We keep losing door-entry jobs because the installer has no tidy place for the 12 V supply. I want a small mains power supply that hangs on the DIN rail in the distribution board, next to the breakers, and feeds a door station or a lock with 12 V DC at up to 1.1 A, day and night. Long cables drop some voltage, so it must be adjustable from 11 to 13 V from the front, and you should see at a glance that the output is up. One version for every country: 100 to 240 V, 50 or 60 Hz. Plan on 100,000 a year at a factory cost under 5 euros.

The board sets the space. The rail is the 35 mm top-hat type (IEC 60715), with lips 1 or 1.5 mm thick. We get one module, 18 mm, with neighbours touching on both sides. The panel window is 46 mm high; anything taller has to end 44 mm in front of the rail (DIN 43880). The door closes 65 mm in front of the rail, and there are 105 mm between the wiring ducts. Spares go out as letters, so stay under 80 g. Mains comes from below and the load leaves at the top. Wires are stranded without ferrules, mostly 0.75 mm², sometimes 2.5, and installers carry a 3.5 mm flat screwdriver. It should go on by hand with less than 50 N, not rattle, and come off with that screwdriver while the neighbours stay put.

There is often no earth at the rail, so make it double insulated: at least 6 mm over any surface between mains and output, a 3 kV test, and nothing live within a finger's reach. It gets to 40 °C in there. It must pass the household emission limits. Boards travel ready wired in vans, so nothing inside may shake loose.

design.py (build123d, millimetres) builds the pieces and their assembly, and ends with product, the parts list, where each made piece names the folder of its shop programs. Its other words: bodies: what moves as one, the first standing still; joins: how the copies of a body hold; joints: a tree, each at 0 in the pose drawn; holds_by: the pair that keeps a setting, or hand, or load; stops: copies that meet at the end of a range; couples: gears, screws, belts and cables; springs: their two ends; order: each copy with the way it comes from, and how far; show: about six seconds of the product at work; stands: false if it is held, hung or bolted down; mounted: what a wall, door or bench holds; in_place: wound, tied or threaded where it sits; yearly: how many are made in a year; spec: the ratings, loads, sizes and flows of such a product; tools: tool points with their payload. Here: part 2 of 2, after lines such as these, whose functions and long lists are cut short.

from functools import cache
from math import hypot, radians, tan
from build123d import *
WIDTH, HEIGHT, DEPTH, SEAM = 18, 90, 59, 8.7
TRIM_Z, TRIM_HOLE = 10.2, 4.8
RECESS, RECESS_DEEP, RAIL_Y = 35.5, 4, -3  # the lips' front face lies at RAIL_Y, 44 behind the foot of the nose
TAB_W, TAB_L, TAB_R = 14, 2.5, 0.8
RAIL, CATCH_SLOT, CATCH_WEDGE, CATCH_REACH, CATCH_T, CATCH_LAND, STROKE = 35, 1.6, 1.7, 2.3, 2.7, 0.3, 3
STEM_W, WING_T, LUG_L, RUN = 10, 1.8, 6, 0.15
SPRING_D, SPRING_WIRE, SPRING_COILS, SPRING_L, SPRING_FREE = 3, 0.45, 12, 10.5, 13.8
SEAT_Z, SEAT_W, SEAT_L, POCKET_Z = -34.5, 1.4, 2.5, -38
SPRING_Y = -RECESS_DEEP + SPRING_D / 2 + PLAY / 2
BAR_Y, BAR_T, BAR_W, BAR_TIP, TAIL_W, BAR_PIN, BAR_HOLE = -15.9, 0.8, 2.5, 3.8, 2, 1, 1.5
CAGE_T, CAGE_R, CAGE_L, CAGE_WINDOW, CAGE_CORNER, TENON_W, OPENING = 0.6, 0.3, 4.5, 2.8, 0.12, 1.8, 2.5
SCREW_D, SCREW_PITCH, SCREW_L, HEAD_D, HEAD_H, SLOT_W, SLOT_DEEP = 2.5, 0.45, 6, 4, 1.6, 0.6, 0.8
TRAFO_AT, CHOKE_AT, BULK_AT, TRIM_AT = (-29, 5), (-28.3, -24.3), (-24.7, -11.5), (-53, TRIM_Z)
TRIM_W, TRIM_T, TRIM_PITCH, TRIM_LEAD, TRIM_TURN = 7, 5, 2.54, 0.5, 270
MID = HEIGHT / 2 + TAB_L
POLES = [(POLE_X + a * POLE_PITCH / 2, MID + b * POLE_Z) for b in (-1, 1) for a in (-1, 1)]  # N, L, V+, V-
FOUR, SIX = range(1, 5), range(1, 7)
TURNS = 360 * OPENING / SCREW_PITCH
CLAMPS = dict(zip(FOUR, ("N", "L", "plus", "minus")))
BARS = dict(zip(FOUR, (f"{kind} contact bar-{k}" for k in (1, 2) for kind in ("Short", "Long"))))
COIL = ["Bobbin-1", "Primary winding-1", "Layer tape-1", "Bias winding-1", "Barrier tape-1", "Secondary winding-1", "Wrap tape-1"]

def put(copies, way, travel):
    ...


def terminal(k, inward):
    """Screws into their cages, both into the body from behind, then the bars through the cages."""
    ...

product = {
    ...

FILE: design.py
    "joins": [
        ["Cover-1", "Base-1", "snap"], ["Front plate-1", "Cover-1", "snap"],
        ["Rail slider-1", "Base-1", "snap"],  # it snaps into its track and then slides; the barbs bear only at the end of the stroke
        ["Insulating film-1", "Board-1", "glue"],  # its rear strip is self-adhesive
        *[[BARS[n], f"Terminal body-{(n + 1) // 2}", "press"] for n in FOUR],
        ["Trimmer spindle-1", "Trimmer rotor-1", "press"],
        *[[f"Bobbin pin-{n}", "Bobbin-1", "overmould"] for n in SIX],  # the pins' knurl is drawn plain
        *[[f"{name} winding-1", f"Bobbin pin-{n}", "solder"] for n, name in zip(FOUR, ("Bias", "Bias", "Primary", "Primary"))],
        *[[outer, inner, "glue"] for inner, outer in zip(COIL, COIL[1:])],  # winding tension, the tape's adhesive and varnish
        ["Core half-1", "Core half-2", "glue"], ["Core half-1", "Bobbin-1", "glue"], ["Core tape-1", "Core half-1", "glue"], ["Core tape-1", "Core half-2", "glue"],
        *[[f"Choke winding-{n}", "Choke core-1", "glue"] for n in (1, 2)],  # wound through the ring and varnished
        ["Choke divider-1", "Choke core-1", "glue"], ["Epoxy dab-1", "Board-1", "glue"], ["Epoxy dab-1", "Choke core-1", "glue"],
        ["Silicone bead-1", "Board-1", "glue"], ["Silicone bead-1", "Bulk capacitor-1", "glue"],
        *[[copy, "Board-1", "solder"] for copy in (*BARS.values(), *[f"Bobbin pin-{n}" for n in SIX], "Secondary winding-1",
                                                  "Choke winding-1", "Choke winding-2", "Bulk capacitor-1", "Trimmer body-1")],
    ],
    "joints": [
        {"name": "latch", "type": "slide", "on": "housing", "moves": "slider", "at": [0, SPRING_Y, MID + SEAT_Z], "axis": [0, 0, -1], "range": [0, STROKE]},
        {"name": "trim", "type": "hinge", "on": "housing", "moves": "rotor", "at": [0, TRIM_AT[0], MID + TRIM_Z], "axis": [0, 1, 0],
         "range": [-TRIM_TURN / 2, TRIM_TURN / 2], "holds_by": ["Trimmer rotor-1", "Trimmer body-1"]},
        *[joint for n, (x, z) in zip(FOUR, POLES) for joint in (
            {"name": f"screw {CLAMPS[n]}", "type": "hinge", "on": "housing", "moves": f"screw {n}", "at": [x, BAR_Y, z], "axis": [0, 1, 0], "range": [0, TURNS]},
            {"name": f"clamp {CLAMPS[n]}", "type": "slide", "on": "housing", "moves": f"cage {n}", "at": [x, BAR_Y, z], "axis": [0, -1, 0], "range": [0, OPENING]})],
    ],
    "couples": [{"follows": f"clamp {CLAMPS[n]}", "drive": f"screw {CLAMPS[n]}", "ratio": SCREW_PITCH / 360, "between": [f"Clamp cage-{n}", f"Terminal screw-{n}"]} for n in FOUR],
    "stops": [
        *[{"joint": "latch", "at": at, "between": ["Rail slider-1", "Base-1"]} for at in (0, STROKE)],
        *[{"joint": f"clamp {CLAMPS[n]}", "at": at, "between": [f"Clamp cage-{n}", BARS[n]]} for n in FOUR for at in (0, OPENING)],
    ],
    "springs": [{"copy": "Slider spring-1", "from": ["housing", [0, SPRING_Y, MID + SEAT_Z]], "to": ["slider", [0, SPRING_Y, MID + SEAT_Z + SPRING_L]]}],
    "order": [
        {"put": ["Cover-1"]},
        {"group": "electronics", "steps": [
            {"put": ["Board-1"]},
            {"group": "transformer", "steps": [
                {"put": ["Bobbin-1"]}, put([f"Bobbin pin-{n}" for n in SIX], [-1, 0, 0], 5),  # they leave the mould together
                *[{"put": [copy], "in_place": "wound"} for copy in COIL[1:]],
                put(["Core half-1"], [0, 0, 1], 15), put(["Core half-2"], [0, 0, -1], 15), {"put": ["Core tape-1"], "in_place": "wound"}]},
            put(["@transformer"], [1, 0, 0], 10),
            {"group": "choke", "steps": [{"put": ["Choke core-1"]}, put(["Choke divider-1"], [0, 1, 0], 10), *[{"put": [f"Choke winding-{n}"], "in_place": "wound"} for n in (1, 2)]]},
            put(["@choke"], [1, 0, 0], 15), put(["Bulk capacitor-1"], [1, 0, 0], 15), put(["Trimmer body-1", "Trimmer rotor-1"], [1, 0, 0], 15),
            terminal(1, 1), put(["@terminal 1"], [1, 0, 0], 15), terminal(2, -1), put(["@terminal 2"], [1, 0, 0], 15),
            *[{"put": [copy], "in_place": "poured"} for copy in ("Epoxy dab-1", "Silicone bead-1")],  # dispensed as a paste
            put(["Trimmer spindle-1"], [0, -1, 0], 5),
            put(["Insulating film-1"], [-1, 0, 0], 5)]},
        put(["@electronics"], [0, 1, 0], 55),
        {"group": "foot", "steps": [{"put": ["Base-1"]}, put(["Rail slider-1"], [0, 0, -1], 32), put(["Slider spring-1"], [0, 1, 0], 6)]},
        put(["@foot"], [0, 1, 0], 12),
        put(["Front plate-1"], [0, -1, 0], 12),
    ],
    "show": [
        {"move": {"latch": STROKE}, "seconds": 0.8}, {"move": {"latch": 0}, "seconds": 0.3},
        {"move": {f"screw {name}": 0.7 * TURNS for name in CLAMPS.values()}, "seconds": 2},
        {"light": True, "seconds": 0.8},
        {"move": {"trim": TRIM_TURN / 2}, "seconds": 0.8}, {"move": {"trim": -TRIM_TURN / 2}, "seconds": 1}, {"move": {"trim": 0}, "seconds": 0.5},
    ],
    "stands": False,
    "mounted": ["Base-1"],
    "spec": {
        "size": [WIDTH, DEPTH + RAIL_Y + CATCH_SLOT + CATCH_T, HEIGHT + TAB_L],  # the catch stands out behind the back
        "grams": 70,
        "volts": 230, "hz": 50, "watts": 15, "amps": 1.25,  # 100 to 240 V and 50 or 60 Hz go in; watts and amps are the 12 V output's
        "watts_lost": 2.7, "cooling": "AN", "ip": 20,
        "mates": [["Base-1", "DIN foot", [STEM_W / 4, RAIL_Y, MID], [0, -1, 0]]],
        "swap": {"pull": [0, -1, 0], "grip": "Cover-1", "release": "latch", "live": False, "tools": True},
    },
}
